Hand-over note after the customer visit.

The customer supplies machine builders, who bolt small air-driven rotary units into handling heads and test stations to flip small parts or turn a suction cup or light gripper. They want a miniature pneumatic rotary actuator in two versions, plain and with an adjustable external stop, 1,500 of each a year. Some builders fit the plain one first and want to add the stop later on the machine.

**Motion.** Plain: 100 to 110 degrees. With stop: 90 degrees, each end adjustable by 5 degrees either way. A 90 degree swing takes 0.1 to 0.5 s. Air drives it both ways.

**Torque.** 0.042 N m at 0.5 MPa, 0.059 N m at 0.7 MPa.

**Loads at rest.** 20 N along the shaft either way (a 2 kg load); 25 N sideways at the middle of the shaft's flat.

**End-of-swing energy.** 0.25 mJ plain, 1.0 mJ with stop.

**Supply and surroundings.** Unlubricated air, 0.15 to 0.7 MPa, 0 to 60 °C.

**Size and mass.** Body within 50 x 22 x 15 mm high. With stop, everything that swings or sticks out stays within 50 x 45 mm in plan. At most 40 g plain, 55 g with stop.

**Fixed by the builders' existing brackets, hubs and fittings:**
- Upright shaft 5 g6, 14.5 mm above the body, flat 4.5 mm across over the top 12.5 mm. The stop version must leave 5 mm of flat free for the load.
- Locating boss 10 h9 round the shaft, 1.5 mm high.
- Front face 5.5 mm from the shaft's axis, with two M4 holes 20 mm apart, 7 mm above the underside.
- Two upright M4 holes 30 mm apart, 3.5 mm behind the front face, usable from above or below. The shaft is midway in length.
- M3 x 0.5 air ports, at the back (32.4 mm apart, 9.5 mm up) or at the ends, as the builder chooses.
- 4 mm round magnetic switches, slid in along the back.

The designer's answer:

**Finding 0.042 N m in a block this small**

The torque has to come from a block at most 15 mm high. A vane that sweeps behind the shaft would give enough: 0.5 MPa on a vane 8 mm tall, between radii of 2.5 and 8 mm, makes 0.5 x 8 x (8² - 2.5²)/2 = 115 N mm. But a vane has to seal along straight edges and round corners, which takes a moulded seal of its own. A round piston takes stock lip seals, and it carries magnets in a straight line past a switch groove. I choose a piston with a rack in its middle that turns a pinion on the shaft.

Two pistons, one on each side of the pinion, would share the work. The front face is only 5.5 mm from the shaft's axis and the pinion takes 4.15 mm of that, so there is room for one, behind the shaft.

With a 7 mm pitch diameter, 90 degrees takes 5.5 mm of travel. A 5 mm bore gives 9.8 N at 0.5 MPa, or 0.034 N m before friction, which is too little. A 6 mm bore gives 14.1 N and 0.049 N m. I estimate 2.1 N of drag from seals, guide rings and teeth; 12 N x 3.5 mm leaves 0.042 N m.

The length then adds up: piston 22.4, travel 6.4 and two covers of 7.1 make 43 mm. The travel gives the plain version 6.4/0.0611 = 104.8 degrees, near the middle of its band.

The teeth are module 0.5, 14 on the pinion. That few would be undercut at 20 degrees, so I shift the profile by 0.3. At 0.7 MPa one tooth carries 19.8 N over about 3.5 mm of width: 19.8/(3.5 x 0.5 x 0.35) is about 32 MPa in bending, against a yield of about 200 MPa in the softer 303 rack. The flanks' contact pressure is still to be worked out.

**Shaft and bearings**

25 N at mid flat acts 10.25 mm above the upper bearing's middle, and the bearings are 9.25 mm apart. They see 53 N and 28 N. That is a load at rest, but in plain bushes at a friction of 0.15 even a third of it would cost 27 x 0.15 x 2.5 = 10 N mm while swinging, a quarter of my torque at 0.5 MPa. So I buy two shielded ball bearings. The lower is 5 x 8 x 2.5. The upper is 5 x 9 x 3, because the 8.3 mm pinion has to pass through its seat.

Small collars at the pinion's ends are trapped between the inner rings. A downward load goes through the lower bearing into a shoulder in the body. An upward one goes through the upper bearing into a retainer held by three M2 screws. The retainer rests on the body and leaves the ring 0.07 mm of end play, so its screws cannot load the bearing. The shaft is stainless 420, turned, hobbed, hardened and ground on journals and collars. Bending at the upper bearing is 256 N mm/12.2 mm³ = 21 MPa.

**The window in the cylinder**

The pinion reaches the rack through a window in the bore, and one retainer screw hole breaks in from above. In service no seal reaches them: the nearest seal groove edge stops 5.7 mm from the middle. At assembly, though, one seal must cross. I undercut the bore to 6.4 mm over the middle 7.4 mm. The free lip is 6.2 mm across, so it passes the edges untouched, and a 20 degree ramp closes it again.

The rack pushes the piston sideways with 19.8 x tan 20° = 7.2 N. Two split acetal rings carry this and keep the stainless 303 piston off the bore. Centred in their grooves, they stop just short of the undercut's ramp.

The body is aluminium 6061-T6. Half the volume of a 43 x 19.5 x 13.5 block would weigh 44 g in steel, over the plain limit by itself. An extruded profile brings the switch groove with its narrowed mouth; everything else is machined. At 3,000 bodies a year I would not tie the design to a casting die. The bore is reamed to 6.03, hard anodised down to 6 H8 and polished. The bearing seats must lie within 0.02 mm of their place from the bore, since that sets the depth of mesh.

Each end is closed by a turned aluminium cover with an M8 x 0.5 thread and an O-ring. Air from a back port runs through a 1 mm drilling into a ring groove in the cover, so the cover may stop at any angle. A slot across its inner face leads to the piston and to the end port, which a set screw blanks. At the fastest swing 155 mm³ passes in 0.1 s, only 2 m/s in the drilling.

**Stopping the load away from the teeth**

In the plain version the piston lands on the covers. For 1.0 mJ and adjustable ends I could put screws through the covers. At a 3.5 mm radius one turn of an M3 screw would shift the end by 8 degrees, the load's blow would pass through the teeth, and the end ports would be lost. Instead a steel lever on the shaft lands on M3 set screws 12.6 mm from the axis. One turn is now 2.3 degrees, the contact force is 3.6 times lower, and the teeth are spared the load's blow. With both screws run out by 5 degrees, the piston still has 0.15 mm left at each end.

The lever has two arms square to each other, one per screw. A hardened plate that bears on the shaft's flat clamps it: two M2.5 screws at 600 N each, acting over half the flat's 3 mm width, hold about 1.8 N m. The screws sit in an aluminium holder bolted to the body. Its lugs hook behind the edge of a shallow recess, so the blow does not push the holder screws sideways; they still have to keep the holder from tipping, as the blow lands 4.6 mm above the body. Every body has the recess and the holes, so the stop can be added later without opening the cylinder.

**Putting it together**

1. The lower bearing goes in first, since it cannot pass the rack.
2. The piston follows with magnets, rings and seals fitted. A gauge in its end slot sets the teeth upright at mid stroke.
3. The shaft, held by its flat at mid swing, is lowered into mesh; the pinion's lower end is chamfered for this.
4. Upper bearing, retainer, covers and plugs follow, then a leak test.
5. For the stop: lever and clamp plate, tightened with the lever's top 5.2 mm below the shaft's end; then holder, set screws, lock nuts.

To renew the seals, the covers, retainer and shaft come out before the piston, and on the stop version the holder and lever before those. There are no cables; the builder adds tubes, throttles and switches.

**Against the brief**

- Swing: met, 104.8 degrees plain; 90 degrees with 5 either way at each end.
- Swing time and torque: to be tested. The drag is an estimate; at 0.7 MPa 16.8 N x 3.5 mm gives 0.059 N m.
- 0.15 MPa: to be tested; 4.2 N stands against an estimated 1.5 N to break away. 0 to 60 °C and dry air: to be tested.
- 20 N axial and 25 N radial: the shaft is ample, as 21 MPa, even tripled by the notch at its neck, is far below the 345 MPa yield of unhardened 420; the bearings are to be confirmed against their supplier's static ratings.
- Energy: to be tested. If the end speed is twice the mean, 1.0 mJ at 0.5 s allows 51 kg mm², a 250 g disc 40 mm across. At 0.1 s it allows only 2 kg mm², the lever included. The plain version's 0.25 mJ allows a quarter of these. The blow's force on its teeth, and on the clamp and holder screws, must be worked out first. The 2 kg load is for rest only.
- Body: met, 43 x 19.5 x 13.5 mm. With stop: met, 43 x 38 mm with the screws run out.
- Mass: met by calculation, 32 g and 49 g.
- Shaft: met, 5 g6, 14.5 mm above the body, flat 4.5 mm across over 12.5 mm.
- Mounting holes and ports: met, M4 20 mm apart and 7 mm up, M4 30 mm apart and 3.5 mm back, M3 x 0.5 ports 32.4 mm apart and 9.5 mm up or at the ends; with the stop, the upright holes are reached from above with the lever at mid swing. Boss: met on the plain version, 10 h9 and 1.5 mm high; with the stop only in part. At the lower end of the flat the lever would turn 0.5 mm above it and leave less than 2 mm for a bracket and its screw heads, so the lever and stop screws sit 1.3 mm higher on a taller holder, with 3.3 mm under the lever and 3.1 mm under the screws. Before the stop version is released, the customer must confirm that the brackets on top fit there and leave the holder's place free. Switches: at 4 mm they fit the 4.3 mm groove; whether the magnets trip them is to be tested. Free flat above the lever: met, 5.2 mm.
- Stop added later: met once the load is off the shaft, unless a bracket on top is too thick to go under the lever and stop screws or covers the holder's place.

Some weak spots stay open. Backlash is about 0.7 degrees at the shaft; against the stop screws air pressure takes it up, but the plain version keeps it at both ends, since there the piston lands and not the shaft; the customer must say whether that will do. A load above the lever sits higher, so at the middle of the free flat the same bending moment allows 18 N, not 25. The full 25 N would put 63 N and 38 N on the bearings: their ratings must cover that, or the customer be asked to take 18 N. The holder must come off to reach the clamp screws. Nothing prevents a stop screw from being wound right out, which would send the blow through the teeth; it needs an end limit, such as a collar at its tip.

design.py (build123d, millimetres) builds the pieces and their assembly, and ends with product, the parts list, where each made piece names the folder of its shop programs. Its other words: bodies: what moves as one, the first standing still; joins: how the copies of a body hold; joints: a tree, each at 0 in the pose drawn; after: joints that move first; holds_by: the pair that keeps a setting, or hand, or load; flexible: thin and springy; stops: copies that meet at the end of a range; couples: gears, screws, belts and cables; order: each copy with the way it comes from, and how far; show: about six seconds of the product at work; stands: false if it is held, hung or bolted down; mounted: what a wall, door or bench holds; comes_out: pulls right out; carries: the load of its use; yearly: how many are made in a year; spec: the ratings, loads, sizes and flows of such a product; drives: what moves each axis; tools: tool points with their payload; tolerances: datums, sizes and fits that matter, by piece.

FILE: design.py
"""Size 05 rack-and-pinion air rotary actuator in its two versions: with external stop, and plain.

A unit's own frame: origin under the shaft, x along the bore, y from the shaft toward the switch groove, z up.
"""
import math

from build123d import *


# Threads: (major diameter, pitch)
M2, M2_5, M3, M4, M8_FINE = (2, 0.4), (2.5, 0.45), (3, 0.5), (4, 0.7), (8, 0.5)
DRILL_POINT = 140
LEAD_IN = 0.3
EDGE_BREAK = 0.2

# Body
BODY_L, BODY_W, BODY_H = 43, 19.5, 13.5
FRONT_Y = -5.5
BACK_Y = FRONT_Y + BODY_W
END_X = BODY_L / 2
BODY_CORNER_R, BODY_CHAMFER = 0.4, 0.3
RECESS_Y0, RECESS_Y1, RECESS_DEPTH = 1.9, 8, 0.3
SWITCH_D, SWITCH_MOUTH, SWITCH_Y, SWITCH_Z, SWITCH_LIP_R = 4.3, 3.6, 11.9, 3.2, 0.4  # slot for 4 mm round switches
MOUNT_X, MOUNT_Y, MOUNT_CBORE_D, MOUNT_CBORE_DEPTH = 15, -2, 5.8, 3.5  # M4, or an M3 cap screw passed through
SIDE_X, SIDE_Z, SIDE_DEPTH = 10, 7, 5  # M4 mounting holes in the front face
HOLDER_SCREW_X, HOLDER_SCREW_Y = 8.1, 11.6
HOLDER_TAP_DEPTH = 5.5
PORT_X, PORT_Z = 16.2, 9.5  # M3 x 0.5 air ports in the back face
PORT_DEPTH, PASSAGE_X, PASSAGE_D, PASSAGE_DEPTH = 3.8, 15.5, 1, 7.7
BORE_Y, BORE_Z = 5.5, 6.5
BORE_D, COAT_ALLOWANCE = 6, 0.03  # the hard anodise closes the reamed bore by 0.025, to 6 H8
REAMED_D = BORE_D + COAT_ALLOWANCE
BORE_LEAD_D = 6.4  # mouth of the 30 degree lead-in for the piston seals
# The bore is undercut where the pinion window and the back retainer hole break into it. The seal that is pushed
# through at assembly passes their edges untouched, and a ramp closes its lip again
UNDERCUT_D, UNDERCUT_L, RAMP_ANGLE = 6.4, 7.4, 20
RAMP_L = (UNDERCUT_D - REAMED_D) / 2 / math.tan(math.radians(RAMP_ANGLE))
COVER_BORE_D, COVER_L, COVER_TAP_DEPTH = 7, 7.1, 3.05  # a 30 degree lead-in runs from the thread's core to this bore
POCKET_D = 20.4
CHAMBER_D, FLOOR_Z, FLOOR_RELIEF_D = 8.6, 0.8, 7  # room for the pinion and under the shaft
RETAINER_TAP_DEPTH = 3.2  # the back hole opens into the undercut between the seals

# Ball bearings: (bore, outside, width, outside of the inner ring)
LOWER_BEARING, LOWER_BEARING_Z = (5, 8, 2.5, 5.9), 1  # MR85ZZ
UPPER_BEARING, UPPER_BEARING_Z = (5, 9, 3, 6.2), 10  # MR95ZZ
BEARING_CHAMFER, SHIELD_GAP, SHIELD_SINK, RACE_WALL = 0.1, 0.2, 0.15, 0.45
# The shaft's collars are trapped between the bearings. Thrust goes down through the lower one into a shoulder 0.5 wide
# in the body, and up through the upper one into a shoulder 0.7 wide in the retainer. The retainer lies on the body alone,
# so its screws load no ring. All four seats are push fits (H7, g6), which leave the thin rings their radial play.
END_PLAY = 0.07  # between the upper bearing and the retainer; seat, collars and recess stray by 0.05 together
SEAT_RUN_OUT = 0.1  # the upper seat ends below its ring, in a lead-in for the pinion
LOWER_SEAT_D, UPPER_SEAT_D = LOWER_BEARING[1], UPPER_BEARING[1]
UPPER_SEAT_Z = UPPER_BEARING_Z - SEAT_RUN_OUT
CHAMBER_Z = LOWER_BEARING_Z + LOWER_BEARING[2]
BEARING_MIDDLES = (LOWER_BEARING_Z + LOWER_BEARING[2] / 2, UPPER_BEARING_Z + UPPER_BEARING[2] / 2)

# Rack and pinion
MODULE, TEETH, PRESSURE_ANGLE, SHIFT = 0.5, 14, 20, 0.3
BACKLASH = 0.03  # of the pair; with the piston's side play it is 0.7 degrees at the shaft
SEAT_POSITION = 0.04  # zone of the bearing seats' axis, from the cylinder
THINNING = BACKLASH / 2
RACK_GAPS, TOOTH_LEAD_IN = 8, 0.5  # the pinion's lower end is chamfered to slide into mesh
PITCH_R = MODULE * TEETH / 2
TIP_R = PITCH_R + MODULE * (1 + SHIFT)
ROOT_R = TIP_R - 2.25 * MODULE
RACK_PITCH = math.pi * MODULE
RACK_LINE_Y = PITCH_R + SHIFT * MODULE - BORE_Y
RACK_TIP_Y = RACK_LINE_Y - MODULE
MM_PER_DEGREE = math.radians(PITCH_R)

# Shaft
SHAFT_D, SHAFT_TOP_Z, SHAFT_CHAMFER = 4.99, 28, 0.3  # 5 g6, output end and both journals
SHAFT_BAND = [-0.002, 0.006]  # the limits of 5 g6, from the size as drawn
FLAT_Y, FLAT_L = 2, 12.5
CENTRE_D, CENTRE_DEPTH, CENTRE_MOUTH_D = 1.2, 2, 1.8
SHAFT_FOOT_Z, COLLAR_D, COLLAR_H = 1.1, 5.7, 0.3
NECK_D, NECK_W = 4.8, 0.5  # run-out for the grinding wheel, so that each ring lies flat on its collar
PINION_Z0, PINION_Z1 = CHAMBER_Z + COLLAR_H, UPPER_BEARING_Z - COLLAR_H

# Piston
PISTON_D, PISTON_L, RACK_FLAT_L, PISTON_CENTRE_D = 5.85, 22.4, 12.6, 1.6
KEY_SLOT_L, KEY_SLOT_W, KEY_SLOT_DEPTH = 3, 1.5, 1  # parallel to the teeth; takes the blade of the timing gauge
WEAR_X, WEAR_GROOVE_D, WEAR_GROOVE_W = 7.95, 5, 1.1  # the rings stay on the full bore through the whole stroke
WEAR_D, WEAR_W, WEAR_SLIT = 5.97, 1, 1  # the slit faces the teeth, away from the side load
# Each end has a single-acting pneumatic lip seal 4 x 6 x 1.5, open toward its cover. Only its thin lips touch; the air
# presses them home, and the seal on the vented side runs nearly free
SEAL_X, SEAL_GROOVE_D, SEAL_GROOVE_W, SEAL_H = 9.75, 4, 1.7, 1.5
LIP_GRIP, LIP_T, LIP_L, LIP_BEVEL, HEEL_GAP = 0.1, 0.25, 0.9, 0.15, 0.08  # free lips are 3.8 and 6.2 across
MAGNET_D, MAGNET_H, MAGNET_X, MAGNET_POCKET_D, MAGNET_FLOOR_Y = 3, 1.5, 4, 3.05, 0.9
HALF_STROKE = END_X - COVER_L - PISTON_L / 2  # 0.15 more than the stop screws' widest setting takes
# A step along each side of the back passes under the tip of the back retainer screw, whichever way up the piston lies
STEP_Y, STEP_Z, STEP_END_R = 0.7, 2.2, 3
STEP_L = 2 * HALF_STROKE + M2[0]

# Cover: lengths run inward from its outer face
SPANNER_D, SPANNER_SPACING, SPANNER_DEPTH = 1, 5.2, 1.3
COVER_FACE_D = 7.4
COVER_THREAD_L, COVER_LAND_D = 2.3, 6.9  # four turns carry 0.7 MPa and the 0.3 N m that puts 70 MPa on the seat
COVER_SEAL_AT, COVER_GROOVE_D, COVER_GROOVE_W = 4.7, 5.75, 1.1
COVER_SEAL = (5.5, 0.8)  # nitrile O-ring, squeezed 20 %; 7.3 across in its groove, it clears the thread's 7.5 core
AIR_GROOVE_AT, AIR_GROOVE_D, AIR_GROOVE_W = 6.05, 5.6, 0.9  # takes the side port's air however the cover is clocked
AIR_SLOT_W, AIR_SLOT_DEPTH, COVER_MOUTH_D = 1, 1.5, 3.6  # lets air under a piston that lies on the cover
PLUG_L, PLUG_SINK, PLUG_TAP_DEPTH = 3, 0.5, 4.3  # set screw that blanks the end port, with thread sealant

# Retainer
RETAINER_D, RETAINER_T, RETAINER_HOLE_D = 20.3, 1.5, 5.4
BOSS_D, BOSS_H = 9.98, 1.5  # 10 h9
RETAINER_Z = BODY_H - RETAINER_T
RETAINER_SEAT_DEPTH = UPPER_BEARING_Z + UPPER_BEARING[2] + END_PLAY - RETAINER_Z
RETAINER_RELIEF_D, RETAINER_RELIEF_DEPTH = 7.6, 1.3  # clears the inner ring
RETAINER_SCREW_R, RETAINER_SCREW_ANGLES = 7.6, (90, -20, 200)
RETAINER_CLEAR_D, RETAINER_CSK_D, RETAINER_CSK_DROP = 2.2, 4, 0.3
RETAINER_HEAD_D, RETAINER_HEAD_H = 3.8, 1.2  # ISO 7046 M2
RETAINER_HEAD_SINK = RETAINER_CSK_DROP + (RETAINER_CSK_D - M2[0]) / 2 - RETAINER_HEAD_H
RETAINER_SCREW_L = 4  # tightened to 0.15 N m
RETAINER_SCREWS = [(RETAINER_SCREW_R * math.cos(math.radians(a)), RETAINER_SCREW_R * math.sin(math.radians(a)))
                   for a in RETAINER_SCREW_ANGLES]

# Lever and its clamp
ARM_L, ARM_W, LEVER_T, HUB_HALF, LEVER_BORE_D = 14, 5, 6, 8, 5
LEVER_LIFT = 1.3  # from the flat's lower end, for brackets on top; set by the lever's depth below the shaft's end
LEVER_Z, ARM_HALF = SHAFT_TOP_Z - FLAT_L + LEVER_LIFT, ARM_W / 2
LEVER_CORNERS = [(-HUB_HALF, ARM_HALF), (-HUB_HALF, -ARM_HALF), (-ARM_HALF, -HUB_HALF), (-ARM_HALF, -ARM_L), (ARM_HALF, -ARM_L),
                 (ARM_HALF, -HUB_HALF), (HUB_HALF, -ARM_HALF), (ARM_L, -ARM_HALF), (ARM_L, ARM_HALF)]
WEB_R = 1.6  # inside corners left by the cutter
CLAMP_FACE_Y, CLAMP_FACE_HALF = 1.8, 8.5  # leaves 0.2 to the plate, which so bears on the flat
PLATE_T, CLAMP_SCREW_X, CLAMP_CLEAR_D, PLATE_CORNER_R = 2.5, 5.25, 2.7, 0.3
CLAMP_SCREW_L, CLAMP_TAP_DEPTH = 6, 4.1  # 0.3 N m gives 600 N a screw and 360 MPa in the hardened plate

# Holder and stop screws
HOLDER_L, HOLDER_H, RELIEF_R, HOLDER_CHAMFER = 32, 7.8, 11.2, 0.15
LUG_X0, LUG_X1, LUG_Y, LUG_ROOT_R = 10, 15.1, 5.2, 0.5
LUG_DROP = 0.2  # the lugs hook behind the edge of the body's milled recess
NOTCH_W, NOTCH_FLOOR, HOLDER_CLEAR_D = 4.6, 3.4, 3.2
HOLDER_HEAD_D, HOLDER_HEAD_H = 4.2, 2.6  # a small head, as an ISO 7045 one would overhang the bridge
HOLDER_SCREW_L = 8  # tightened to 0.4 N m
STOP_X, STOP_H, STOP_SCREW_L = 12.6, 4.6, 20
STOP_TIP_D = 2.28  # flat point
NUT_AF, NUT_H, NUT_SPINS = 5.5, 2.4, (30, 15)

# Motion: shaft angles count anticlockwise from where the flat faces the switch groove
STOP_SWING, STOP_TRIM = 90, 5
MID_SWING = -STOP_SWING / 2
PLAIN_HALF_SWING = HALF_STROKE / MM_PER_DEGREE
STOP_ANGLE, PLAIN_ANGLE = -5, 0

# Where the two units stand
STOP_UNIT = Location((0, 0, 0), (0, 0, -90))
PLAIN_UNIT = Location((-37, 18, 0), (0, 0, -91.5))
UNITS = (STOP_UNIT, PLAIN_UNIT)
SIDES = (1, -1)


def core_d(thread):
    """Diameter of the tap drill."""
    return thread[0] - thread[1]


def drill_depth(thread, depth):
    """Full-diameter depth of the drilling under a blind thread."""
    return depth + 1.5 * thread[1] + 0.05


def point_h(d):
    """Height of a drill's point."""
    return d / 2 / math.tan(math.radians(DRILL_POINT / 2))


def cone_h(d):
    """Height of a 60 degree cone that is d across: a centre, or a seal's lead-in."""
    return d / 2 / math.tan(math.radians(30))


def mouth_d(thread):
    """Diameter of the chamfer at a tapped hole."""
    return thread[0] + thread[1] / 2


def turned(outline):
    """A solid of revolution about z from (radius, z) corners."""
    with BuildPart() as solid:
        with BuildSketch(Plane.XZ):
            with BuildLine():
                Polyline(*outline, close=True)
            make_face()
        revolve(axis=Axis.Z)
    return solid.part


def drilling(d, depth):
    """The room of a blind drilled hole, down from z = 0."""
    return turned([(0, 0), (d / 2, 0), (d / 2, -depth), (0, -depth - point_h(d))])


def tapping(thread, depth, flat=False):
    """The room of a blind tapped hole, down from z = 0: chamfer, thread and drilling."""
    r, core, mouth, deep = thread[0] / 2, core_d(thread) / 2, mouth_d(thread) / 2, drill_depth(thread, depth)
    return turned([(0, 0), (mouth, 0), (r, r - mouth), (r, -depth), (core, -depth), (core, -deep),
                   (0, -deep - (0 if flat else point_h(2 * core)))])


def body_section():
    """The extruded profile in (y, z), with the switch groove."""
    with BuildSketch() as section:
        with Locations((FRONT_Y, 0)):
            RectangleRounded(BODY_W, BODY_H, BODY_CORNER_R, align=Align.MIN)
        with Locations((SWITCH_Y, SWITCH_Z)):
            Circle(SWITCH_D / 2, mode=Mode.SUBTRACT)
            Rectangle(SWITCH_D, SWITCH_MOUTH, align=(Align.MIN, Align.CENTER), mode=Mode.SUBTRACT)
        lips = section.vertices().group_by(Axis.X)[-1].sort_by_distance((BACK_Y, SWITCH_Z, 0))[:2]
        fillet(lips, SWITCH_LIP_R)
    return section.sketch


def make_body():
    lower_r, upper_r = LOWER_SEAT_D / 2, UPPER_SEAT_D / 2
    shaft_room = turned([
        (0, FLOOR_Z), (FLOOR_RELIEF_D / 2, FLOOR_Z), (FLOOR_RELIEF_D / 2, LOWER_BEARING_Z), (lower_r, LOWER_BEARING_Z),
        (lower_r, CHAMBER_Z - EDGE_BREAK), (lower_r + EDGE_BREAK, CHAMBER_Z), (CHAMBER_D / 2, CHAMBER_Z),
        (CHAMBER_D / 2, UPPER_SEAT_Z - (upper_r - CHAMBER_D / 2)), (upper_r, UPPER_SEAT_Z), (upper_r, RETAINER_Z - LEAD_IN),
        (upper_r + LEAD_IN, RETAINER_Z), (POCKET_D / 2, RETAINER_Z), (POCKET_D / 2, BODY_H - EDGE_BREAK),
        (POCKET_D / 2 + EDGE_BREAK, BODY_H), (0, BODY_H)])
    thread_r, core_r, core_depth = M8_FINE[0] / 2, core_d(M8_FINE) / 2, drill_depth(M8_FINE, COVER_TAP_DEPTH)
    cover_room = turned([
        (0, 0), (thread_r + EDGE_BREAK, 0), (thread_r, -EDGE_BREAK), (thread_r, -COVER_TAP_DEPTH),
        (core_r, -COVER_TAP_DEPTH), (core_r, -core_depth),
        (COVER_BORE_D / 2, -core_depth - cone_h(core_d(M8_FINE) - COVER_BORE_D)), (COVER_BORE_D / 2, -COVER_L),
        (BORE_LEAD_D / 2, -COVER_L), (REAMED_D / 2, -COVER_L - cone_h(BORE_LEAD_D - REAMED_D)), (REAMED_D / 2, -END_X), (0, -END_X)])
    half_undercut = [(0, UNDERCUT_L / 2 + RAMP_L), (REAMED_D / 2, UNDERCUT_L / 2 + RAMP_L), (UNDERCUT_D / 2, UNDERCUT_L / 2)]
    undercut = turned(half_undercut + [(r, -z) for r, z in reversed(half_undercut)])
    cbore_r, cbore_z, screw_r, mouth_r = MOUNT_CBORE_D / 2, BODY_H / 2 - MOUNT_CBORE_DEPTH, M4[0] / 2, mouth_d(M4) / 2
    upper_half = [(0, BODY_H / 2), (cbore_r + EDGE_BREAK, BODY_H / 2), (cbore_r, BODY_H / 2 - EDGE_BREAK),
                  (cbore_r, cbore_z), (mouth_r, cbore_z), (screw_r, cbore_z + screw_r - mouth_r)]
    mount_room = turned(upper_half + [(r, -z) for r, z in reversed(upper_half)])
    retainer_tap, holder_tap = tapping(M2, RETAINER_TAP_DEPTH), tapping(M3, HOLDER_TAP_DEPTH)
    side_tap, port, passage = tapping(M4, SIDE_DEPTH), tapping(M3, PORT_DEPTH, flat=True), drilling(PASSAGE_D, PASSAGE_DEPTH)
    section = body_section()
    with BuildPart() as body:
        # faced and chamfered length of the profile
        with BuildSketch(Plane.YZ):
            with Locations((FRONT_Y, 0)):
                RectangleRounded(BODY_W, BODY_H, BODY_CORNER_R, align=Align.MIN)
        extrude(amount=END_X, both=True)
        chamfer(body.faces().filter_by(Axis.X).edges(), BODY_CHAMFER)
        with BuildSketch(Plane.YZ):
            add(section)
        extrude(amount=BODY_L, both=True, mode=Mode.INTERSECT)
        # recess along the top
        with Locations((0, RECESS_Y0, BODY_H)):
            Box(BODY_L, RECESS_Y1 - RECESS_Y0, RECESS_DEPTH, align=(Align.CENTER, Align.MIN, Align.MAX), mode=Mode.SUBTRACT)
        # retainer pocket, bearing seats and pinion chamber
        add(shaft_room, mode=Mode.SUBTRACT)
        with Locations([(x, y, RETAINER_Z) for x, y in RETAINER_SCREWS]):
            add(retainer_tap, mode=Mode.SUBTRACT)
        # cylinder bore, with a cover seat at each end
        with Locations([Location((s * END_X, BORE_Y, BORE_Z), (0, s * 90, 0)) for s in SIDES]):
            add(cover_room, mode=Mode.SUBTRACT)
        # undercut along the pinion window
        with Locations(Location((0, BORE_Y, BORE_Z), (0, 90, 0))):
            add(undercut, mode=Mode.SUBTRACT)
        # side ports
        with Locations([Location((s * PORT_X, BACK_Y, PORT_Z), (-90, 0, 0)) for s in SIDES]):
            add(port, mode=Mode.SUBTRACT)
        with Locations([Location((s * PASSAGE_X, BACK_Y, PORT_Z), (-90, 0, 0)) for s in SIDES]):
            add(passage, mode=Mode.SUBTRACT)
        # mounting holes and the holder's holes
        with Locations([(s * MOUNT_X, MOUNT_Y, BODY_H / 2) for s in SIDES]):
            add(mount_room, mode=Mode.SUBTRACT)
        with Locations([Location((s * SIDE_X, FRONT_Y, SIDE_Z), (90, 0, 0)) for s in SIDES]):
            add(side_tap, mode=Mode.SUBTRACT)
        with Locations([(s * HOLDER_SCREW_X, HOLDER_SCREW_Y, BODY_H) for s in SIDES]):
            add(holder_tap, mode=Mode.SUBTRACT)
    return body.part


def pinion_section():
    """Involute teeth, indexed to the flat: at mid swing a gap faces the middle tooth of the rack."""
    alpha = math.radians(PRESSURE_ANGLE)
    base_r = PITCH_R * math.cos(alpha)
    thickness = MODULE * (math.pi / 2 + 2 * SHIFT * math.tan(alpha)) - THINNING

    def flank(r, side):
        roll = math.acos(min(1, base_r / r))
        angle = thickness / (2 * PITCH_R) + (math.tan(alpha) - alpha) - (math.tan(roll) - roll)
        return r * math.cos(angle), side * r * math.sin(angle)

    with BuildSketch() as tooth:
        with BuildLine():
            for side in SIDES:
                Spline([flank(base_r + (TIP_R - base_r) * (k / 6) ** 2, side) for k in range(7)])
                Line((0, 0), flank(base_r, side))
            ThreePointArc(flank(TIP_R, 1), (TIP_R, 0), flank(TIP_R, -1))
        make_face()
    with BuildSketch() as wheel:
        Circle(ROOT_R)
        with PolarLocations(0, TEETH, start_angle=90 - MID_SWING + 180 / TEETH):
            add(tooth.sketch)
    return wheel.sketch


def make_shaft():
    r, neck_r, collar_r, centre_r = SHAFT_D / 2, NECK_D / 2, COLLAR_D / 2, CENTRE_D / 2
    blank = turned([
        (0, SHAFT_FOOT_Z), (r - LEAD_IN, SHAFT_FOOT_Z), (r, SHAFT_FOOT_Z + LEAD_IN),
        (r, CHAMBER_Z - NECK_W), (neck_r, CHAMBER_Z - NECK_W), (neck_r, CHAMBER_Z), (collar_r, CHAMBER_Z),
        (collar_r, UPPER_BEARING_Z), (neck_r, UPPER_BEARING_Z), (neck_r, UPPER_BEARING_Z + NECK_W), (r, UPPER_BEARING_Z + NECK_W),
        (r, SHAFT_TOP_Z - SHAFT_CHAMFER),
        (r - SHAFT_CHAMFER, SHAFT_TOP_Z), (CENTRE_MOUTH_D / 2, SHAFT_TOP_Z), (centre_r, SHAFT_TOP_Z - cone_h(CENTRE_MOUTH_D - CENTRE_D)),
        (centre_r, SHAFT_TOP_Z - CENTRE_DEPTH), (0, SHAFT_TOP_Z - CENTRE_DEPTH - point_h(CENTRE_D))])
    teeth = pinion_section()
    lead_in = turned([(TIP_R - 2 * TOOTH_LEAD_IN, PINION_Z0 - TOOTH_LEAD_IN), (TIP_R + TOOTH_LEAD_IN, PINION_Z0 - TOOTH_LEAD_IN),
                      (TIP_R + TOOTH_LEAD_IN, PINION_Z0 + 2 * TOOTH_LEAD_IN)])
    with BuildPart() as shaft:
        add(blank)
        with BuildSketch(Plane.XY.offset(PINION_Z0)):
            add(teeth)
        extrude(amount=PINION_Z1 - PINION_Z0)
        add(lead_in, mode=Mode.SUBTRACT)
        with Locations((0, FLAT_Y, SHAFT_TOP_Z)):
            Box(SHAFT_D, SHAFT_D, FLAT_L, align=(Align.CENTER, Align.MIN, Align.MAX), mode=Mode.SUBTRACT)
    return shaft.part


def make_piston():
    """Along x, about its middle; the teeth point to -y."""
    slope = math.tan(math.radians(PRESSURE_ANGLE))
    gap_half = RACK_PITCH / 4 + THINNING / 2
    mouth, root, root_y = gap_half + MODULE * slope, gap_half - 1.25 * MODULE * slope, RACK_LINE_Y + 1.25 * MODULE
    centre = turned([(0, 0), (PISTON_CENTRE_D / 2, 0), (0, -cone_h(PISTON_CENTRE_D))])
    with BuildPart() as piston:
        Cylinder(PISTON_D / 2, PISTON_L, rotation=(0, 90, 0))
        chamfer(piston.edges().filter_by(GeomType.CIRCLE), LEAD_IN)
        with Locations(Location((PISTON_L / 2, 0, 0), (0, 90, 0))):
            add(centre, mode=Mode.SUBTRACT)
        # slot for the timing gauge, in the other end
        with BuildSketch(Plane.YZ.offset(-PISTON_L / 2)):
            SlotOverall(KEY_SLOT_L, KEY_SLOT_W, rotation=90)
        extrude(amount=KEY_SLOT_DEPTH, mode=Mode.SUBTRACT)
        # grooves for the wear rings and the seals
        with BuildSketch():
            for x, d, w in ((WEAR_X, WEAR_GROOVE_D, WEAR_GROOVE_W), (SEAL_X, SEAL_GROOVE_D, SEAL_GROOVE_W)):
                with Locations([(s * x, d / 2) for s in SIDES]):
                    Rectangle(w, PISTON_D / 2, align=(Align.CENTER, Align.MIN))
        revolve(axis=Axis.X, mode=Mode.SUBTRACT)
        # rack
        with BuildSketch():
            with Locations((0, RACK_TIP_Y)):
                Rectangle(RACK_FLAT_L, PISTON_D / 2, align=(Align.CENTER, Align.MAX))
            with GridLocations(RACK_PITCH, 0, RACK_GAPS, 1):
                Polygon((-mouth, RACK_TIP_Y), (mouth, RACK_TIP_Y), (root, root_y), (-root, root_y), align=None)
        extrude(amount=PISTON_D, both=True, mode=Mode.SUBTRACT)
        # magnet pockets, toward the switch groove
        with BuildSketch(Plane.XZ.offset(-MAGNET_FLOOR_Y)):
            with GridLocations(2 * MAGNET_X, 0, 2, 1):
                Circle(MAGNET_POCKET_D / 2)
        extrude(amount=-PISTON_D / 2, mode=Mode.SUBTRACT)
        # steps that clear the back retainer screw
        with BuildSketch(Plane.XZ.offset(-STEP_Y)):
            with Locations([(0, s * (STEP_Z + STEP_END_R)) for s in SIDES]):
                SlotCenterToCenter(STEP_L, 2 * STEP_END_R)
        extrude(amount=-PISTON_D / 2, mode=Mode.SUBTRACT)
    return piston.part


def make_wear_ring():
    with BuildPart() as ring:
        with BuildSketch():
            Circle(WEAR_D / 2)
            Circle(WEAR_GROOVE_D / 2, mode=Mode.SUBTRACT)
            Rectangle(WEAR_D, WEAR_SLIT, align=(Align.MIN, Align.CENTER), mode=Mode.SUBTRACT)
        extrude(amount=WEAR_W / 2, both=True)
    return ring.part


def make_cover():
    """Its outer face lies at z = 0."""
    r, land_r, core_r, port_r, mouth_r = M8_FINE[0] / 2, COVER_LAND_D / 2, core_d(M3) / 2, M3[0] / 2, mouth_d(M3) / 2
    blank = turned([
        (mouth_r, 0), (COVER_FACE_D / 2, 0), (r, COVER_FACE_D / 2 - r), (r, -COVER_THREAD_L), (land_r, land_r - r - COVER_THREAD_L),
        (land_r, -COVER_L), (COVER_MOUTH_D / 2, -COVER_L), (core_r, COVER_MOUTH_D / 2 - core_r - COVER_L),
        (core_r, -PLUG_TAP_DEPTH), (port_r, -PLUG_TAP_DEPTH), (port_r, port_r - mouth_r)])
    spanner_hole = drilling(SPANNER_D, SPANNER_DEPTH)
    with BuildPart() as cover:
        add(blank)
        chamfer(cover.edges().group_by(Axis.Z)[0].sort_by(SortBy.RADIUS)[-1], EDGE_BREAK / 2)
        # seal groove and air groove
        with BuildSketch(Plane.XZ):
            for at, d, w in ((COVER_SEAL_AT, COVER_GROOVE_D, COVER_GROOVE_W), (AIR_GROOVE_AT, AIR_GROOVE_D, AIR_GROOVE_W)):
                with Locations((d / 2, -at)):
                    Rectangle(r, w, align=(Align.MIN, Align.CENTER))
        revolve(axis=Axis.Z, mode=Mode.SUBTRACT)
        # slot across the inner face, which joins the air groove, the end port and the cylinder
        with Locations((0, 0, -COVER_L)):
            Box(2 * r, AIR_SLOT_W, AIR_SLOT_DEPTH, align=(Align.CENTER, Align.CENTER, Align.MIN), mode=Mode.SUBTRACT)
        # pin spanner holes
        with GridLocations(SPANNER_SPACING, 0, 2, 1):
            add(spanner_hole, mode=Mode.SUBTRACT)
    return cover.part


def make_retainer():
    """Its underside lies at z = 0."""
    top, seat_r, boss_r, hole_r = RETAINER_T + BOSS_H, UPPER_BEARING[1] / 2, BOSS_D / 2, RETAINER_HOLE_D / 2
    blank = turned([
        (seat_r + EDGE_BREAK, 0), (RETAINER_D / 2 - EDGE_BREAK, 0), (RETAINER_D / 2, EDGE_BREAK),
        (RETAINER_D / 2, RETAINER_T - EDGE_BREAK / 2), (RETAINER_D / 2 - EDGE_BREAK / 2, RETAINER_T),
        (boss_r, RETAINER_T), (boss_r, top - LEAD_IN), (boss_r - LEAD_IN, top), (hole_r, top),
        (hole_r, RETAINER_RELIEF_DEPTH), (RETAINER_RELIEF_D / 2, RETAINER_RELIEF_DEPTH),
        (RETAINER_RELIEF_D / 2, RETAINER_SEAT_DEPTH), (seat_r, RETAINER_SEAT_DEPTH), (seat_r, EDGE_BREAK)])
    csk_r, clear_r = RETAINER_CSK_D / 2, RETAINER_CLEAR_D / 2
    screw_hole = turned([(0, 0), (csk_r, 0), (csk_r, -RETAINER_CSK_DROP), (clear_r, clear_r - csk_r - RETAINER_CSK_DROP),
                         (clear_r, -RETAINER_T), (0, -RETAINER_T)])
    with BuildPart() as retainer:
        add(blank)
        with Locations((0, FRONT_Y, 0)):
            Box(RETAINER_D, RETAINER_D, top, align=(Align.CENTER, Align.MAX, Align.MIN), mode=Mode.SUBTRACT)
        # broken edge along the flat
        with BuildSketch(Plane.YZ):
            Polygon((FRONT_Y, RETAINER_T - EDGE_BREAK), (FRONT_Y + EDGE_BREAK, RETAINER_T), (FRONT_Y, RETAINER_T), align=None)
        extrude(amount=RETAINER_D, both=True, mode=Mode.SUBTRACT)
        with Locations([(x, y, RETAINER_T) for x, y in RETAINER_SCREWS]):
            add(screw_hole, mode=Mode.SUBTRACT)
    return retainer.part


def lever_section():
    """Two arms square to each other, along +x and -y, webbed to the hub."""
    with BuildSketch() as section:
        Polygon(*LEVER_CORNERS, align=None)
        fillet([section.vertices().sort_by_distance((*LEVER_CORNERS[k], 0))[0] for k in (2, 5, 6)], WEB_R)
    return section.sketch


def make_lever():
    """Its underside lies at z = 0."""
    section, clamp_tap, r = lever_section(), tapping(M2_5, CLAMP_TAP_DEPTH), LEVER_BORE_D / 2
    bore = turned([(0, 0), (r + LEAD_IN, 0), (r, LEAD_IN), (r, LEVER_T), (0, LEVER_T)])
    with BuildPart() as lever:
        with BuildSketch():
            add(section)
        extrude(amount=LEVER_T)
        chamfer(lever.faces().filter_by(Axis.Z).edges(), EDGE_BREAK)
        add(bore, mode=Mode.SUBTRACT)
        # clamp face, which opens the bore
        with Locations((0, CLAMP_FACE_Y, 0)):
            Box(2 * CLAMP_FACE_HALF, ARM_W, LEVER_T, align=(Align.CENTER, Align.MIN, Align.MIN), mode=Mode.SUBTRACT)
        with Locations([Location((s * CLAMP_SCREW_X, CLAMP_FACE_Y, LEVER_T / 2), (-90, 0, 0)) for s in SIDES]):
            add(clamp_tap, mode=Mode.SUBTRACT)
    return lever.part


def make_clamp_plate():
    with BuildPart() as plate:
        with BuildSketch():
            RectangleRounded(2 * HUB_HALF, LEVER_T, PLATE_CORNER_R)
            with GridLocations(2 * CLAMP_SCREW_X, 0, 2, 1):
                Circle(CLAMP_CLEAR_D / 2, mode=Mode.SUBTRACT)
        extrude(amount=PLATE_T)
    return plate.part


def make_holder():
    """About the shaft's axis; the face that lies on the body is at z = 0."""
    with BuildPart() as holder:
        # bridge, with a relief for the clamp screws' heads
        with BuildSketch():
            with Locations((0, BACK_Y)):
                Rectangle(HOLDER_L, BACK_Y - RECESS_Y1, align=(Align.CENTER, Align.MAX))
            Circle(RELIEF_R, mode=Mode.SUBTRACT)
            with Locations([(s * HOLDER_SCREW_X, HOLDER_SCREW_Y) for s in SIDES]):
                Circle(HOLDER_CLEAR_D / 2, mode=Mode.SUBTRACT)
        extrude(amount=HOLDER_H)
        # lugs, blended into the bridge
        with BuildSketch(Plane.XY.offset(-LUG_DROP)):
            with Locations([(s * (LUG_X0 + LUG_X1) / 2, RECESS_Y1) for s in SIDES]):
                Rectangle(LUG_X1 - LUG_X0, RECESS_Y1 - LUG_Y, align=(Align.CENTER, Align.MAX))
                Rectangle(LUG_X1 - LUG_X0 + 2 * LUG_ROOT_R, LUG_ROOT_R, align=(Align.CENTER, Align.MAX))
            with Locations([(s * x, RECESS_Y1 - LUG_ROOT_R) for s in SIDES for x in (LUG_X0 - LUG_ROOT_R, LUG_X1 + LUG_ROOT_R)]):
                Circle(LUG_ROOT_R, mode=Mode.SUBTRACT)
        extrude(amount=HOLDER_H + LUG_DROP)
        # open counterbores for the holder screws
        with BuildSketch(Plane.XY.offset(NOTCH_FLOOR)):
            with Locations([(s * HOLDER_SCREW_X, HOLDER_SCREW_Y) for s in SIDES]):
                Circle(NOTCH_W / 2)
                Rectangle(NOTCH_W, NOTCH_W, align=(Align.CENTER, Align.MIN))
        extrude(amount=HOLDER_H, mode=Mode.SUBTRACT)
        chamfer(holder.faces().sort_by(Axis.Z)[-1].edges(), HOLDER_CHAMFER)
        # threads for the stop screws
        with Locations([Location((s * STOP_X, LUG_Y, STOP_H), (90, 0, 0)) for s in SIDES]):
            CounterSinkHole(M3[0] / 2, mouth_d(M3) / 2, counter_sink_angle=90)
    return holder.part


# Bought parts

def make_inner_ring(bearing):
    bore, _, width, ring_d = bearing
    with BuildPart() as ring:
        with BuildSketch():
            Circle(ring_d / 2)
            Circle(bore / 2, mode=Mode.SUBTRACT)
        extrude(amount=width)
        chamfer(ring.edges().filter_by(GeomType.CIRCLE).group_by(SortBy.RADIUS)[0], BEARING_CHAMFER)
    return ring.part


def make_outer_ring(bearing):
    """With its balls and shields."""
    _, outside, width, ring_d = bearing
    with BuildPart() as ring:
        with BuildSketch():
            Circle(outside / 2)
            Circle(outside / 2 - RACE_WALL, mode=Mode.SUBTRACT)
        extrude(amount=width)
        chamfer(ring.edges().filter_by(GeomType.CIRCLE).group_by(SortBy.RADIUS)[-1], BEARING_CHAMFER)
        with BuildSketch(Plane.XY.offset(SHIELD_SINK)):
            Circle(outside / 2 - RACE_WALL)
            Circle(ring_d / 2 + SHIELD_GAP, mode=Mode.SUBTRACT)
        extrude(amount=width - 2 * SHIELD_SINK)
    return ring.part


def make_o_ring(size):
    bore, cord = size
    with BuildPart() as ring:
        Torus((bore + cord) / 2, cord / 2)
    return ring.part


def make_piston_seal():
    """Y section with its lips as moulded; its heel lies at z = 0, and it is open toward +z."""
    middle, half = (BORE_D + SEAL_GROOVE_D) / 4, (BORE_D - SEAL_GROOVE_D) / 4
    heel, edge, root_z = half - HEEL_GAP, half + LIP_GRIP, SEAL_H - LIP_L
    lip = [(heel, 0), (heel, root_z), (edge, SEAL_H - LIP_BEVEL), (edge - LIP_BEVEL, SEAL_H), (edge - LIP_T, SEAL_H), (heel - LIP_T, root_z)]
    return turned([(middle + r, z) for r, z in lip] + [(middle - r, z) for r, z in reversed(lip)])


def make_magnet():
    with BuildPart() as magnet:
        Cylinder(MAGNET_D / 2, MAGNET_H, align=(Align.CENTER, Align.CENTER, Align.MIN))
        chamfer(magnet.edges().filter_by(GeomType.CIRCLE), EDGE_BREAK)
    return magnet.part


def shank(thread, length):
    """Corners of a screw's shank, from its tip up to full diameter."""
    r, tip = thread[0] / 2, 0.12 * thread[0]
    return [(0, -length), (r - tip, -length), (r, tip - length)]


def cross_recess(span):
    """The room of a cross recess, down from z = 0."""
    cone = turned([(0, 0), (span / 2, 0), (0.18 * span, -0.55 * span), (0, -0.6 * span)])
    with BuildPart() as recess:
        with BuildSketch():
            Rectangle(2 * span, 0.24 * span)
            Rectangle(0.24 * span, 2 * span)
            RegularPolygon(0.36 * span, 4)
        extrude(amount=-span)
        add(cone, mode=Mode.INTERSECT)
    return recess.part


def make_retainer_screw():
    """ISO 7046."""
    r, head_r = M2[0] / 2, RETAINER_HEAD_D / 2
    blank = turned(shank(M2, RETAINER_SCREW_L) + [(r, -RETAINER_HEAD_H), (head_r, head_r - r - RETAINER_HEAD_H), (head_r, 0), (0, 0)])
    recess = cross_recess(2.1)
    with BuildPart() as screw:
        add(blank)
        add(recess, mode=Mode.SUBTRACT)
    return screw.part


def make_holder_screw():
    head_r = HOLDER_HEAD_D / 2
    blank = turned(shank(M3, HOLDER_SCREW_L) + [(M3[0] / 2, 0), (head_r, 0), (head_r, HOLDER_HEAD_H), (0, HOLDER_HEAD_H)])
    recess = cross_recess(2.8)
    with BuildPart() as screw:
        add(blank)
        fillet(screw.edges().group_by(Axis.Z)[-1], 0.5)
        with Locations((0, 0, HOLDER_HEAD_H)):
            add(recess, mode=Mode.SUBTRACT)
    return screw.part


def make_clamp_screw():
    """ISO 4762."""
    d, head_r, key = M2_5[0], 2.25, 2
    blank = turned(shank(M2_5, CLAMP_SCREW_L) + [(d / 2, 0), (head_r, 0), (head_r, d), (0, d)])
    with BuildPart() as screw:
        add(blank)
        fillet(screw.edges().group_by(Axis.Z)[-1], d / 8)
        with BuildSketch(Plane.XY.offset(d)):
            RegularPolygon(key / 2, 6, major_radius=False)
        extrude(amount=-0.55 * d, mode=Mode.SUBTRACT)
    return screw.part


def make_set_screw(length):
    """ISO 4026 M3."""
    r, key = M3[0] / 2, 1.5
    blank = turned(shank(M3, length) + [(r, -EDGE_BREAK), (r - EDGE_BREAK, 0), (0, 0)])
    with BuildPart() as screw:
        add(blank)
        with BuildSketch():
            RegularPolygon(key / 2, 6, major_radius=False)
        extrude(amount=-min(2, 0.4 * length), mode=Mode.SUBTRACT)
    return screw.part


def make_lock_nut():
    """ISO 4032 M3."""
    r, flat_r, rise = M3[0] / 2, NUT_AF / 2, math.tan(math.radians(30))
    crown = turned([(r, 0), (flat_r, 0), (flat_r + 1, rise), (flat_r + 1, NUT_H - rise), (flat_r, NUT_H), (r, NUT_H)])
    with BuildPart() as nut:
        with BuildSketch():
            RegularPolygon(flat_r, 6, major_radius=False)
        extrude(amount=NUT_H)
        add(crown, mode=Mode.INTERSECT)
    return nut.part

# Places in the product
ALONG_X, ALONG_Y = Rot(0, 90, 0), Rot(-90, 0, 0)
SHAFT_ANGLES = (STOP_ANGLE, PLAIN_ANGLE)
SHAFTS = [unit * Rot(0, 0, a) for unit, a in zip(UNITS, SHAFT_ANGLES)]
PISTON_OFFSETS = [(MID_SWING - a) * MM_PER_DEGREE for a in SHAFT_ANGLES]
PISTONS = [unit * Pos(x, BORE_Y, BORE_Z) for unit, x in zip(UNITS, PISTON_OFFSETS)]
COVERS = [unit * Pos(s * END_X, BORE_Y, BORE_Z) * Rot(0, s * 90, 0) * Rot(0, 0, spin)
          for unit, spin in zip(UNITS, (90, 75)) for s in SIDES]
CLAMP = SHAFTS[0] * Pos(0, FLAT_Y, LEVER_Z + LEVER_T / 2) * ALONG_Y
STOPS = [STOP_UNIT * Pos(s * STOP_X, 0, BODY_H + STOP_H) * ALONG_Y for s in SIDES]

if __name__ == "__main__":
    body, shaft, piston, wear_ring = make_body(), make_shaft(), make_piston(), make_wear_ring()
    cover, retainer, magnet = make_cover(), make_retainer(), make_magnet()
    lower_outer, lower_inner = make_outer_ring(LOWER_BEARING), make_inner_ring(LOWER_BEARING)
    upper_outer, upper_inner = make_outer_ring(UPPER_BEARING), make_inner_ring(UPPER_BEARING)
    piston_seal, cover_seal, port_plug = make_piston_seal(), make_o_ring(COVER_SEAL), make_set_screw(PLUG_L)
    retainer_screw, clamp_screw, holder_screw = make_retainer_screw(), make_clamp_screw(), make_holder_screw()
    stop_screw, lock_nut = make_set_screw(STOP_SCREW_L), make_lock_nut()
    assembly = Compound(children=[
        *[unit * body for unit in UNITS],  # Body
        *[unit * Pos(0, 0, LOWER_BEARING_Z) * lower_outer for unit in UNITS],  # Lower bearing outer ring
        *[at * Pos(0, 0, LOWER_BEARING_Z) * lower_inner for at in SHAFTS],  # Lower bearing inner ring
        *[at * piston for at in PISTONS],  # Piston
        *[at * Pos(s * MAGNET_X, MAGNET_FLOOR_Y, 0) * ALONG_Y * magnet for at in PISTONS for s in SIDES],  # Magnet
        *[at * Pos(s * WEAR_X, 0, 0) * ALONG_X * Rot(0, 0, -90) * wear_ring for at in PISTONS for s in SIDES],  # Wear ring
        *[at * Rot(0, s * 90, 0) * Pos(0, 0, SEAL_X - SEAL_GROOVE_W / 2) * piston_seal for at in PISTONS for s in SIDES],  # Piston seal
        *[at * shaft for at in SHAFTS],  # Shaft
        *[unit * Pos(0, 0, UPPER_BEARING_Z) * upper_outer for unit in UNITS],  # Upper bearing outer ring
        *[at * Pos(0, 0, UPPER_BEARING_Z) * upper_inner for at in SHAFTS],  # Upper bearing inner ring
        *[unit * Pos(0, 0, RETAINER_Z) * retainer for unit in UNITS],  # Retainer
        *[unit * Pos(x, y, BODY_H - RETAINER_HEAD_SINK) * retainer_screw for unit in UNITS for x, y in RETAINER_SCREWS],  # Retainer screw
        *[at * cover for at in COVERS],  # Cover
        *[at * Pos(0, 0, -COVER_SEAL_AT) * cover_seal for at in COVERS],  # Cover seal
        *[at * Pos(0, 0, -PLUG_SINK) * port_plug for at in COVERS],  # Port plug
        SHAFTS[0] * Pos(0, 0, LEVER_Z) * make_lever(),  # Lever-1
        CLAMP * make_clamp_plate(),  # Clamp plate-1
        *[CLAMP * Pos(s * CLAMP_SCREW_X, 0, PLATE_T) * clamp_screw for s in SIDES],  # Clamp screw
        STOP_UNIT * Pos(0, 0, BODY_H) * make_holder(),  # Holder-1
        *[STOP_UNIT * Pos(s * HOLDER_SCREW_X, HOLDER_SCREW_Y, BODY_H + NOTCH_FLOOR) * holder_screw for s in SIDES],  # Holder screw
        *[at * Pos(0, 0, ARM_HALF + STOP_SCREW_L) * stop_screw for at in STOPS],  # Stop screw
        *[at * Pos(0, 0, BACK_Y) * Rot(0, 0, spin) * lock_nut for at, spin in zip(STOPS, NUT_SPINS)],  # Lock nut
    ])


def spot(place, x=0, y=0, z=0):
    """A point of a unit or piece, in the product's frame."""
    return list((place * Pos(x, y, z)).position)


def way(place, x=0, y=0, z=0):
    """A direction of a unit or piece, in the product's frame."""
    return list((place * Pos(x, y, z)).position - place.position)


def copies(name, unit, each=1):
    """The copies of a piece in unit 0 (with stop) or 1 (plain)."""
    return [f"{name}-{unit * each + k + 1}" for k in range(each)]


def threaded(thread, male, start, end):
    return {"male": male, "d": thread[0], "pitch": thread[1], "from": start, "to": end}


def put(names, place, direction, travel):
    return {"put": names, "from": way(place, *direction), "travel": travel}


def unit_joins(u):
    return [[magnet, f"Piston-{u + 1}", "glue"] for magnet in copies("Magnet", u, 2)]


def unit_order(u):
    unit, up = UNITS[u], (0, 0, 1)
    piston_steps = [{"put": copies("Piston", u)}, put(copies("Magnet", u, 2), unit, (0, 1, 0), 5)]
    for name in ("Wear ring", "Piston seal"):
        piston_steps += [put([ring], unit, (s, 0, 0), 8) for ring, s in zip(copies(name, u, 2), SIDES)]
    steps = [
        {"put": copies("Body", u)} if u == 0 else put(copies("Body", u), unit, up, 30),
        put(copies("Lower bearing outer ring", u) + copies("Lower bearing inner ring", u), unit, up, 20),
        {"group": f"piston {u + 1}", "steps": piston_steps},
        # The timing gauge pushes the piston in by its slot and stops on the body's end: teeth upright, at mid stroke.
        put([f"@piston {u + 1}"], unit, (-1, 0, 0), 40),
        # Gripped by its flat at mid swing, the shaft meshes in plain view and then finds the lower bearing; the gauge comes out.
        put(copies("Shaft", u), unit, up, 20),
        put(copies("Upper bearing outer ring", u) + copies("Upper bearing inner ring", u), unit, up, 22),
        put(copies("Retainer", u), unit, up, 20),
        put(copies("Retainer screw", u, 3), unit, up, 8),
    ]
    for s, cover, seal, plug in zip(SIDES, *(copies(name, u, 2) for name in ("Cover", "Cover seal", "Port plug"))):
        steps += [{"group": cover.lower(), "steps": [{"put": [cover]}, put([seal], unit, (-s, 0, 0), 6)]},
                  put([f"@{cover.lower()}"], unit, (s, 0, 0), 10), put([plug], unit, (s, 0, 0), 6)]
    return steps


VERSIONS = ("stop", "plain")
SWING_RANGES = ([-STOP_SWING - STOP_ANGLE, -STOP_ANGLE],
                [MID_SWING + s * PLAIN_HALF_SWING - PLAIN_ANGLE for s in (-1, 1)])

TURN_PER_MM = 360 / M3[1]
# Run in, a stop screw meets the arm with the inner edge of its tip; run out, with the outer edge.
TRIM_TURNS = [round(TURN_PER_MM * (ARM_HALF / math.cos(a) - ARM_HALF + (STOP_X + s * STOP_TIP_D / 2) * math.tan(a)))
              for s, a in ((-1, -math.radians(STOP_TRIM)), (1, math.radians(STOP_TRIM)))]
UNLOCK_TURN = 180 - TRIM_TURNS[0]
NUT_OFF_TURN = TURN_PER_MM * (ARM_HALF + STOP_SCREW_L - BACK_Y + M3[1])

product = {
    "name": "Size 05 miniature pneumatic rotary actuator, with external stop and plain",
    "yearly": 1500,
    "pieces": {
        "Body": {"folder": "body", "material": "aluminium 6061-T6", "finish": "anodised aluminium", "threads": [
            threaded(M8_FINE, False, [s * END_X, BORE_Y, BORE_Z], [s * (END_X - COVER_TAP_DEPTH), BORE_Y, BORE_Z]) for s in SIDES]},
        "Piston": {"folder": "piston", "material": "stainless steel 303", "finish": "stainless steel"},
        "Shaft": {"folder": "shaft", "material": "stainless steel 420", "finish": "stainless steel"},
        "Retainer": {"folder": "retainer", "material": "aluminium 6061-T6", "finish": "anodised aluminium"},
        "Cover": {"folder": "cover", "material": "aluminium 6061-T6", "finish": "silver",
                  "threads": [threaded(M8_FINE, True, [0, 0, 0], [0, 0, -COVER_THREAD_L])]},
        "Wear ring": {"folder": "wear_ring", "material": "acetal (POM)", "finish": "white plastic", "flexible": True},
        "Lever": {"folder": "lever", "material": "alloy steel 42CrMo4", "finish": "nickel"},
        "Clamp plate": {"folder": "clamp_plate", "material": "steel C45", "finish": "zinc steel"},
        "Holder": {"folder": "holder", "material": "aluminium 6061-T6", "finish": "anodised aluminium", "threads": [
            threaded(M3, False, [s * STOP_X, LUG_Y, STOP_H], [s * STOP_X, BACK_Y, STOP_H]) for s in SIDES]},
        # Each bearing is one bought unit; its balls, cage and shields count with the outer ring
        "Lower bearing outer ring": {"bought": "ball bearing MR85ZZ 5x8x2.5", "material": "bearing steel 100Cr6", "finish": "steel", "grams": 0.22},
        "Lower bearing inner ring": {"bought": "ball bearing MR85ZZ 5x8x2.5", "material": "bearing steel 100Cr6", "finish": "steel", "grams": 0.12},
        "Upper bearing outer ring": {"bought": "ball bearing MR95ZZ 5x9x3", "material": "bearing steel 100Cr6", "finish": "steel", "grams": 0.38},
        "Upper bearing inner ring": {"bought": "ball bearing MR95ZZ 5x9x3", "material": "bearing steel 100Cr6", "finish": "steel", "grams": 0.2},
        "Piston seal": {"bought": "miniature pneumatic Y lip seal 4x6x1.5, 70 Shore A", "material": "rubber NBR", "finish": "black rubber", "grams": 0.02},
        "Cover seal": {"bought": "ORING 5.5x0.8", "material": "rubber NBR", "finish": "black rubber"},
        "Magnet": {"bought": "MAGNET 3x1.5"},
        "Port plug": {"bought": "ISO4026 M3x3", "finish": "stainless steel"},
        "Retainer screw": {"bought": "countersunk cross-recess screw M2x4, ISO 7046", "material": "steel", "finish": "zinc steel", "grams": 0.12,
                           "threads": [threaded(M2, True, [0, 0, -RETAINER_HEAD_H], [0, 0, -RETAINER_SCREW_L])]},
        "Clamp screw": {"bought": "ISO4762 M2.5x6", "finish": "stainless steel"},
        "Holder screw": {"bought": "small-head cross-recess screw M3x8", "material": "stainless steel 304", "finish": "stainless steel", "grams": 0.6,
                         "threads": [threaded(M3, True, [0, 0, 0], [0, 0, -HOLDER_SCREW_L])]},
        "Stop screw": {"bought": "ISO4026 M3x20", "finish": "zinc steel"},
        "Lock nut": {"bought": "ISO4032 M3", "finish": "zinc steel"},
    },
    # The body is gauged from its cylinder, so that the bearing seats set the rack's depth of mesh.
    "tolerances": {
        "Body": {"datums": [[SEAL_X, BORE_Y + REAMED_D / 2, BORE_Z], [END_X, 0, BORE_Z], [0, BORE_Y, RETAINER_Z]],
                 "features": [{"at": [0, 0, z], "position": SEAT_POSITION} for z in BEARING_MIDDLES]},
        "Shaft": {"datums": [[0, FLAT_Y, SHAFT_TOP_Z - FLAT_L / 2], [0, -SHAFT_D / 2, BEARING_MIDDLES[0]]],
                  "features": [{"at": [0, -SHAFT_D / 2, z], "size": SHAFT_BAND} for z in BEARING_MIDDLES]},
    },
    # The bearings' rings are push fits that friction holds to the shaft and the frame
    "bodies": {
        "frame": ["Body-1", "Body-2"],
        "stop shaft": ["Shaft-1", "Lower bearing inner ring-1", "Upper bearing inner ring-1", "Lever-1", "Clamp plate-1",
                       *copies("Clamp screw", 0, 2)],
        **{f"stop screw {k}": [f"Stop screw-{k}"] for k in (1, 2)},
        **{f"lock nut {k}": [f"Lock nut-{k}"] for k in (1, 2)},
        "plain shaft": ["Shaft-2", "Lower bearing inner ring-2", "Upper bearing inner ring-2"],
        **{f"{v} piston": copies("Piston", u) + [c for name in ("Magnet", "Wear ring", "Piston seal") for c in copies(name, u, 2)]
           for u, v in enumerate(VERSIONS)},
    },
    # Port plugs have thread sealant; covers, retainer screws and clamp screws have a dry patch of weak thread locker.
    "joins": [*unit_joins(0), *unit_joins(1)],
    "joints": [
        *[{"name": f"{v} swing", "type": "hinge", "on": "frame", "moves": f"{v} shaft", "at": spot(UNITS[u], z=BORE_Z),
           "axis": [0, 0, 1], "range": SWING_RANGES[u]} for u, v in enumerate(VERSIONS)],
        *[{"name": f"{v} stroke", "type": "slide", "on": "frame", "moves": f"{v} piston", "at": spot(PISTONS[u]),
           "axis": way(UNITS[u], x=-1), "range": [a * MM_PER_DEGREE for a in SWING_RANGES[u]]} for u, v in enumerate(VERSIONS)],
        # Each end of the swing is trimmed 5 degrees either way by two turns of its stop screw, once the lock nut is run back.
        # That rated trim is the range given; nothing keeps a screw from being wound further, or right out
        *[{"name": f"end angle {k}", "type": "screw", "on": "frame", "moves": f"stop screw {k}", "at": spot(at, z=BACK_Y),
           "axis": way(at, z=1), "pitch": M3[1], "range": TRIM_TURNS, "after": {f"lock {k}": UNLOCK_TURN},
           "holds_by": [f"Lock nut-{k}", "Holder-1"]} for k, at in enumerate(STOPS, 1)],
        *[{"name": f"lock {k}", "type": "screw", "on": f"stop screw {k}", "moves": f"lock nut {k}", "at": spot(at, z=BACK_Y),
           "axis": way(at, z=1), "pitch": M3[1], "range": [0, NUT_OFF_TURN], "comes_out": True} for k, at in enumerate(STOPS, 1)],
    ],
    "couples": [{"follows": f"{v} stroke", "drive": f"{v} swing", "ratio": MM_PER_DEGREE,
                 "between": [f"Piston-{u + 1}", f"Shaft-{u + 1}"]} for u, v in enumerate(VERSIONS)],
    "stops": [
        {"joint": "stop swing", "at": SWING_RANGES[0][1], "between": ["Lever-1", "Stop screw-1"]},
        {"joint": "stop swing", "at": SWING_RANGES[0][0], "between": ["Lever-1", "Stop screw-2"]},
        {"joint": "plain swing", "at": SWING_RANGES[1][0], "between": ["Piston-2", "Cover-3"]},
        {"joint": "plain swing", "at": SWING_RANGES[1][1], "between": ["Piston-2", "Cover-4"]},
    ],
    # Air pushes 14.1 N at 0.5 MPa. Greased, the working lip drags about 1 N, the vented one 0.1, the wear rings 0.6 and the
    # teeth 0.4. The 12 N left give the shaft its rated 0.042 N m, and 0.7 MPa its peak of 0.059 N m. The drag falls with
    # the pressure: at 0.15 MPa, 4.2 N stand against a breakaway of about 1.5 N. 55 mm/s is 900 degrees a second.
    "drives": [{"joint": f"{v} stroke", "by": [f"Body-{u + 1}", f"Piston-{u + 1}"], "rated": 12, "peak": 16.8, "speed": 55,
                "brake": False} for u, v in enumerate(VERSIONS)],
    # No cables or boards: air is the only supply, and the user adds tubes and switches.
    "tools": [{"on": f"Shaft-{u + 1}", "at": spot(unit, z=SHAFT_TOP_Z), "payload_kg": 2} for u, unit in enumerate(UNITS)],
    "order": [
        *unit_order(0),
        # The clamp screws are tightened before the holder goes on, and the holder comes off to reach them again.
        put(["Lever-1"], STOP_UNIT, (0, 0, 1), 15),
        put(["Clamp plate-1"], CLAMP, (0, 0, 1), 15),
        put(copies("Clamp screw", 0, 2), CLAMP, (0, 0, 1), 15),
        put(["Holder-1"], STOP_UNIT, (0, 0, 1), 18),
        put(copies("Holder screw", 0, 2), STOP_UNIT, (0, 0, 1), 14),
        put(copies("Stop screw", 0, 2), STOP_UNIT, (0, 1, 0), 15),
        put(copies("Lock nut", 0, 2), STOP_UNIT, (0, 1, 0), 12),
        *unit_order(1),
    ],
    "show": [{"move": {f"{v} swing": SWING_RANGES[u][end] for u, v in enumerate(VERSIONS)}, "seconds": seconds}
             for end, seconds in ((0, 1.5), (1, 1.5), (0, 1), (1, 1))] + [{"move": {f"{v} swing": 0 for v in VERSIONS}, "seconds": 1}],
    "stands": False,
    "mounted": ["Body-1", "Body-2"],
    "carries": [{"on": [f"Shaft-{u + 1}"], "newtons": 20, "way": [0, 0, -s]} for u in range(len(UNITS)) for s in SIDES],
    "spec": {
        "grams": 81,  # 49 g with the stop and 32 g plain
        "work": [{"drive": f"{v} stroke", "by": "fluid", "out": f"{v} swing", "travel": travel, "newtons": 42, "rated": 14.1}
                 for v, travel in zip(VERSIONS, (STOP_SWING, 100))],
        "loads": [load for u, (unit, v) in enumerate(zip(UNITS, VERSIONS)) for load in (
            {"on": f"Shaft-{u + 1}", "newtons": 25, "way": way(unit, y=1), "at": spot(unit, z=SHAFT_TOP_Z - FLAT_L / 2)},
            {"joint": f"{v} swing", "newton_metres": 0.059},
            {"in": f"Body-{u + 1}", "bar": 7})],
        "mates": [[f"Body-{u + 1}", face] for u in range(len(UNITS)) for face in ("M3", "M4")],
        # Air at 0.15 to 0.7 MPa comes from the user's 5/2 valve: side port, drilling, air groove, slot, piston.
        "flows": [{"of": "air", "bar": 7, "bore": PASSAGE_D, "in": spot(unit, s * PORT_X, BACK_Y - 1, PORT_Z),
                   "out": spot(unit, s * (END_X - COVER_L + EDGE_BREAK), BORE_Y, BORE_Z)} for unit in UNITS for s in SIDES],
    },
}
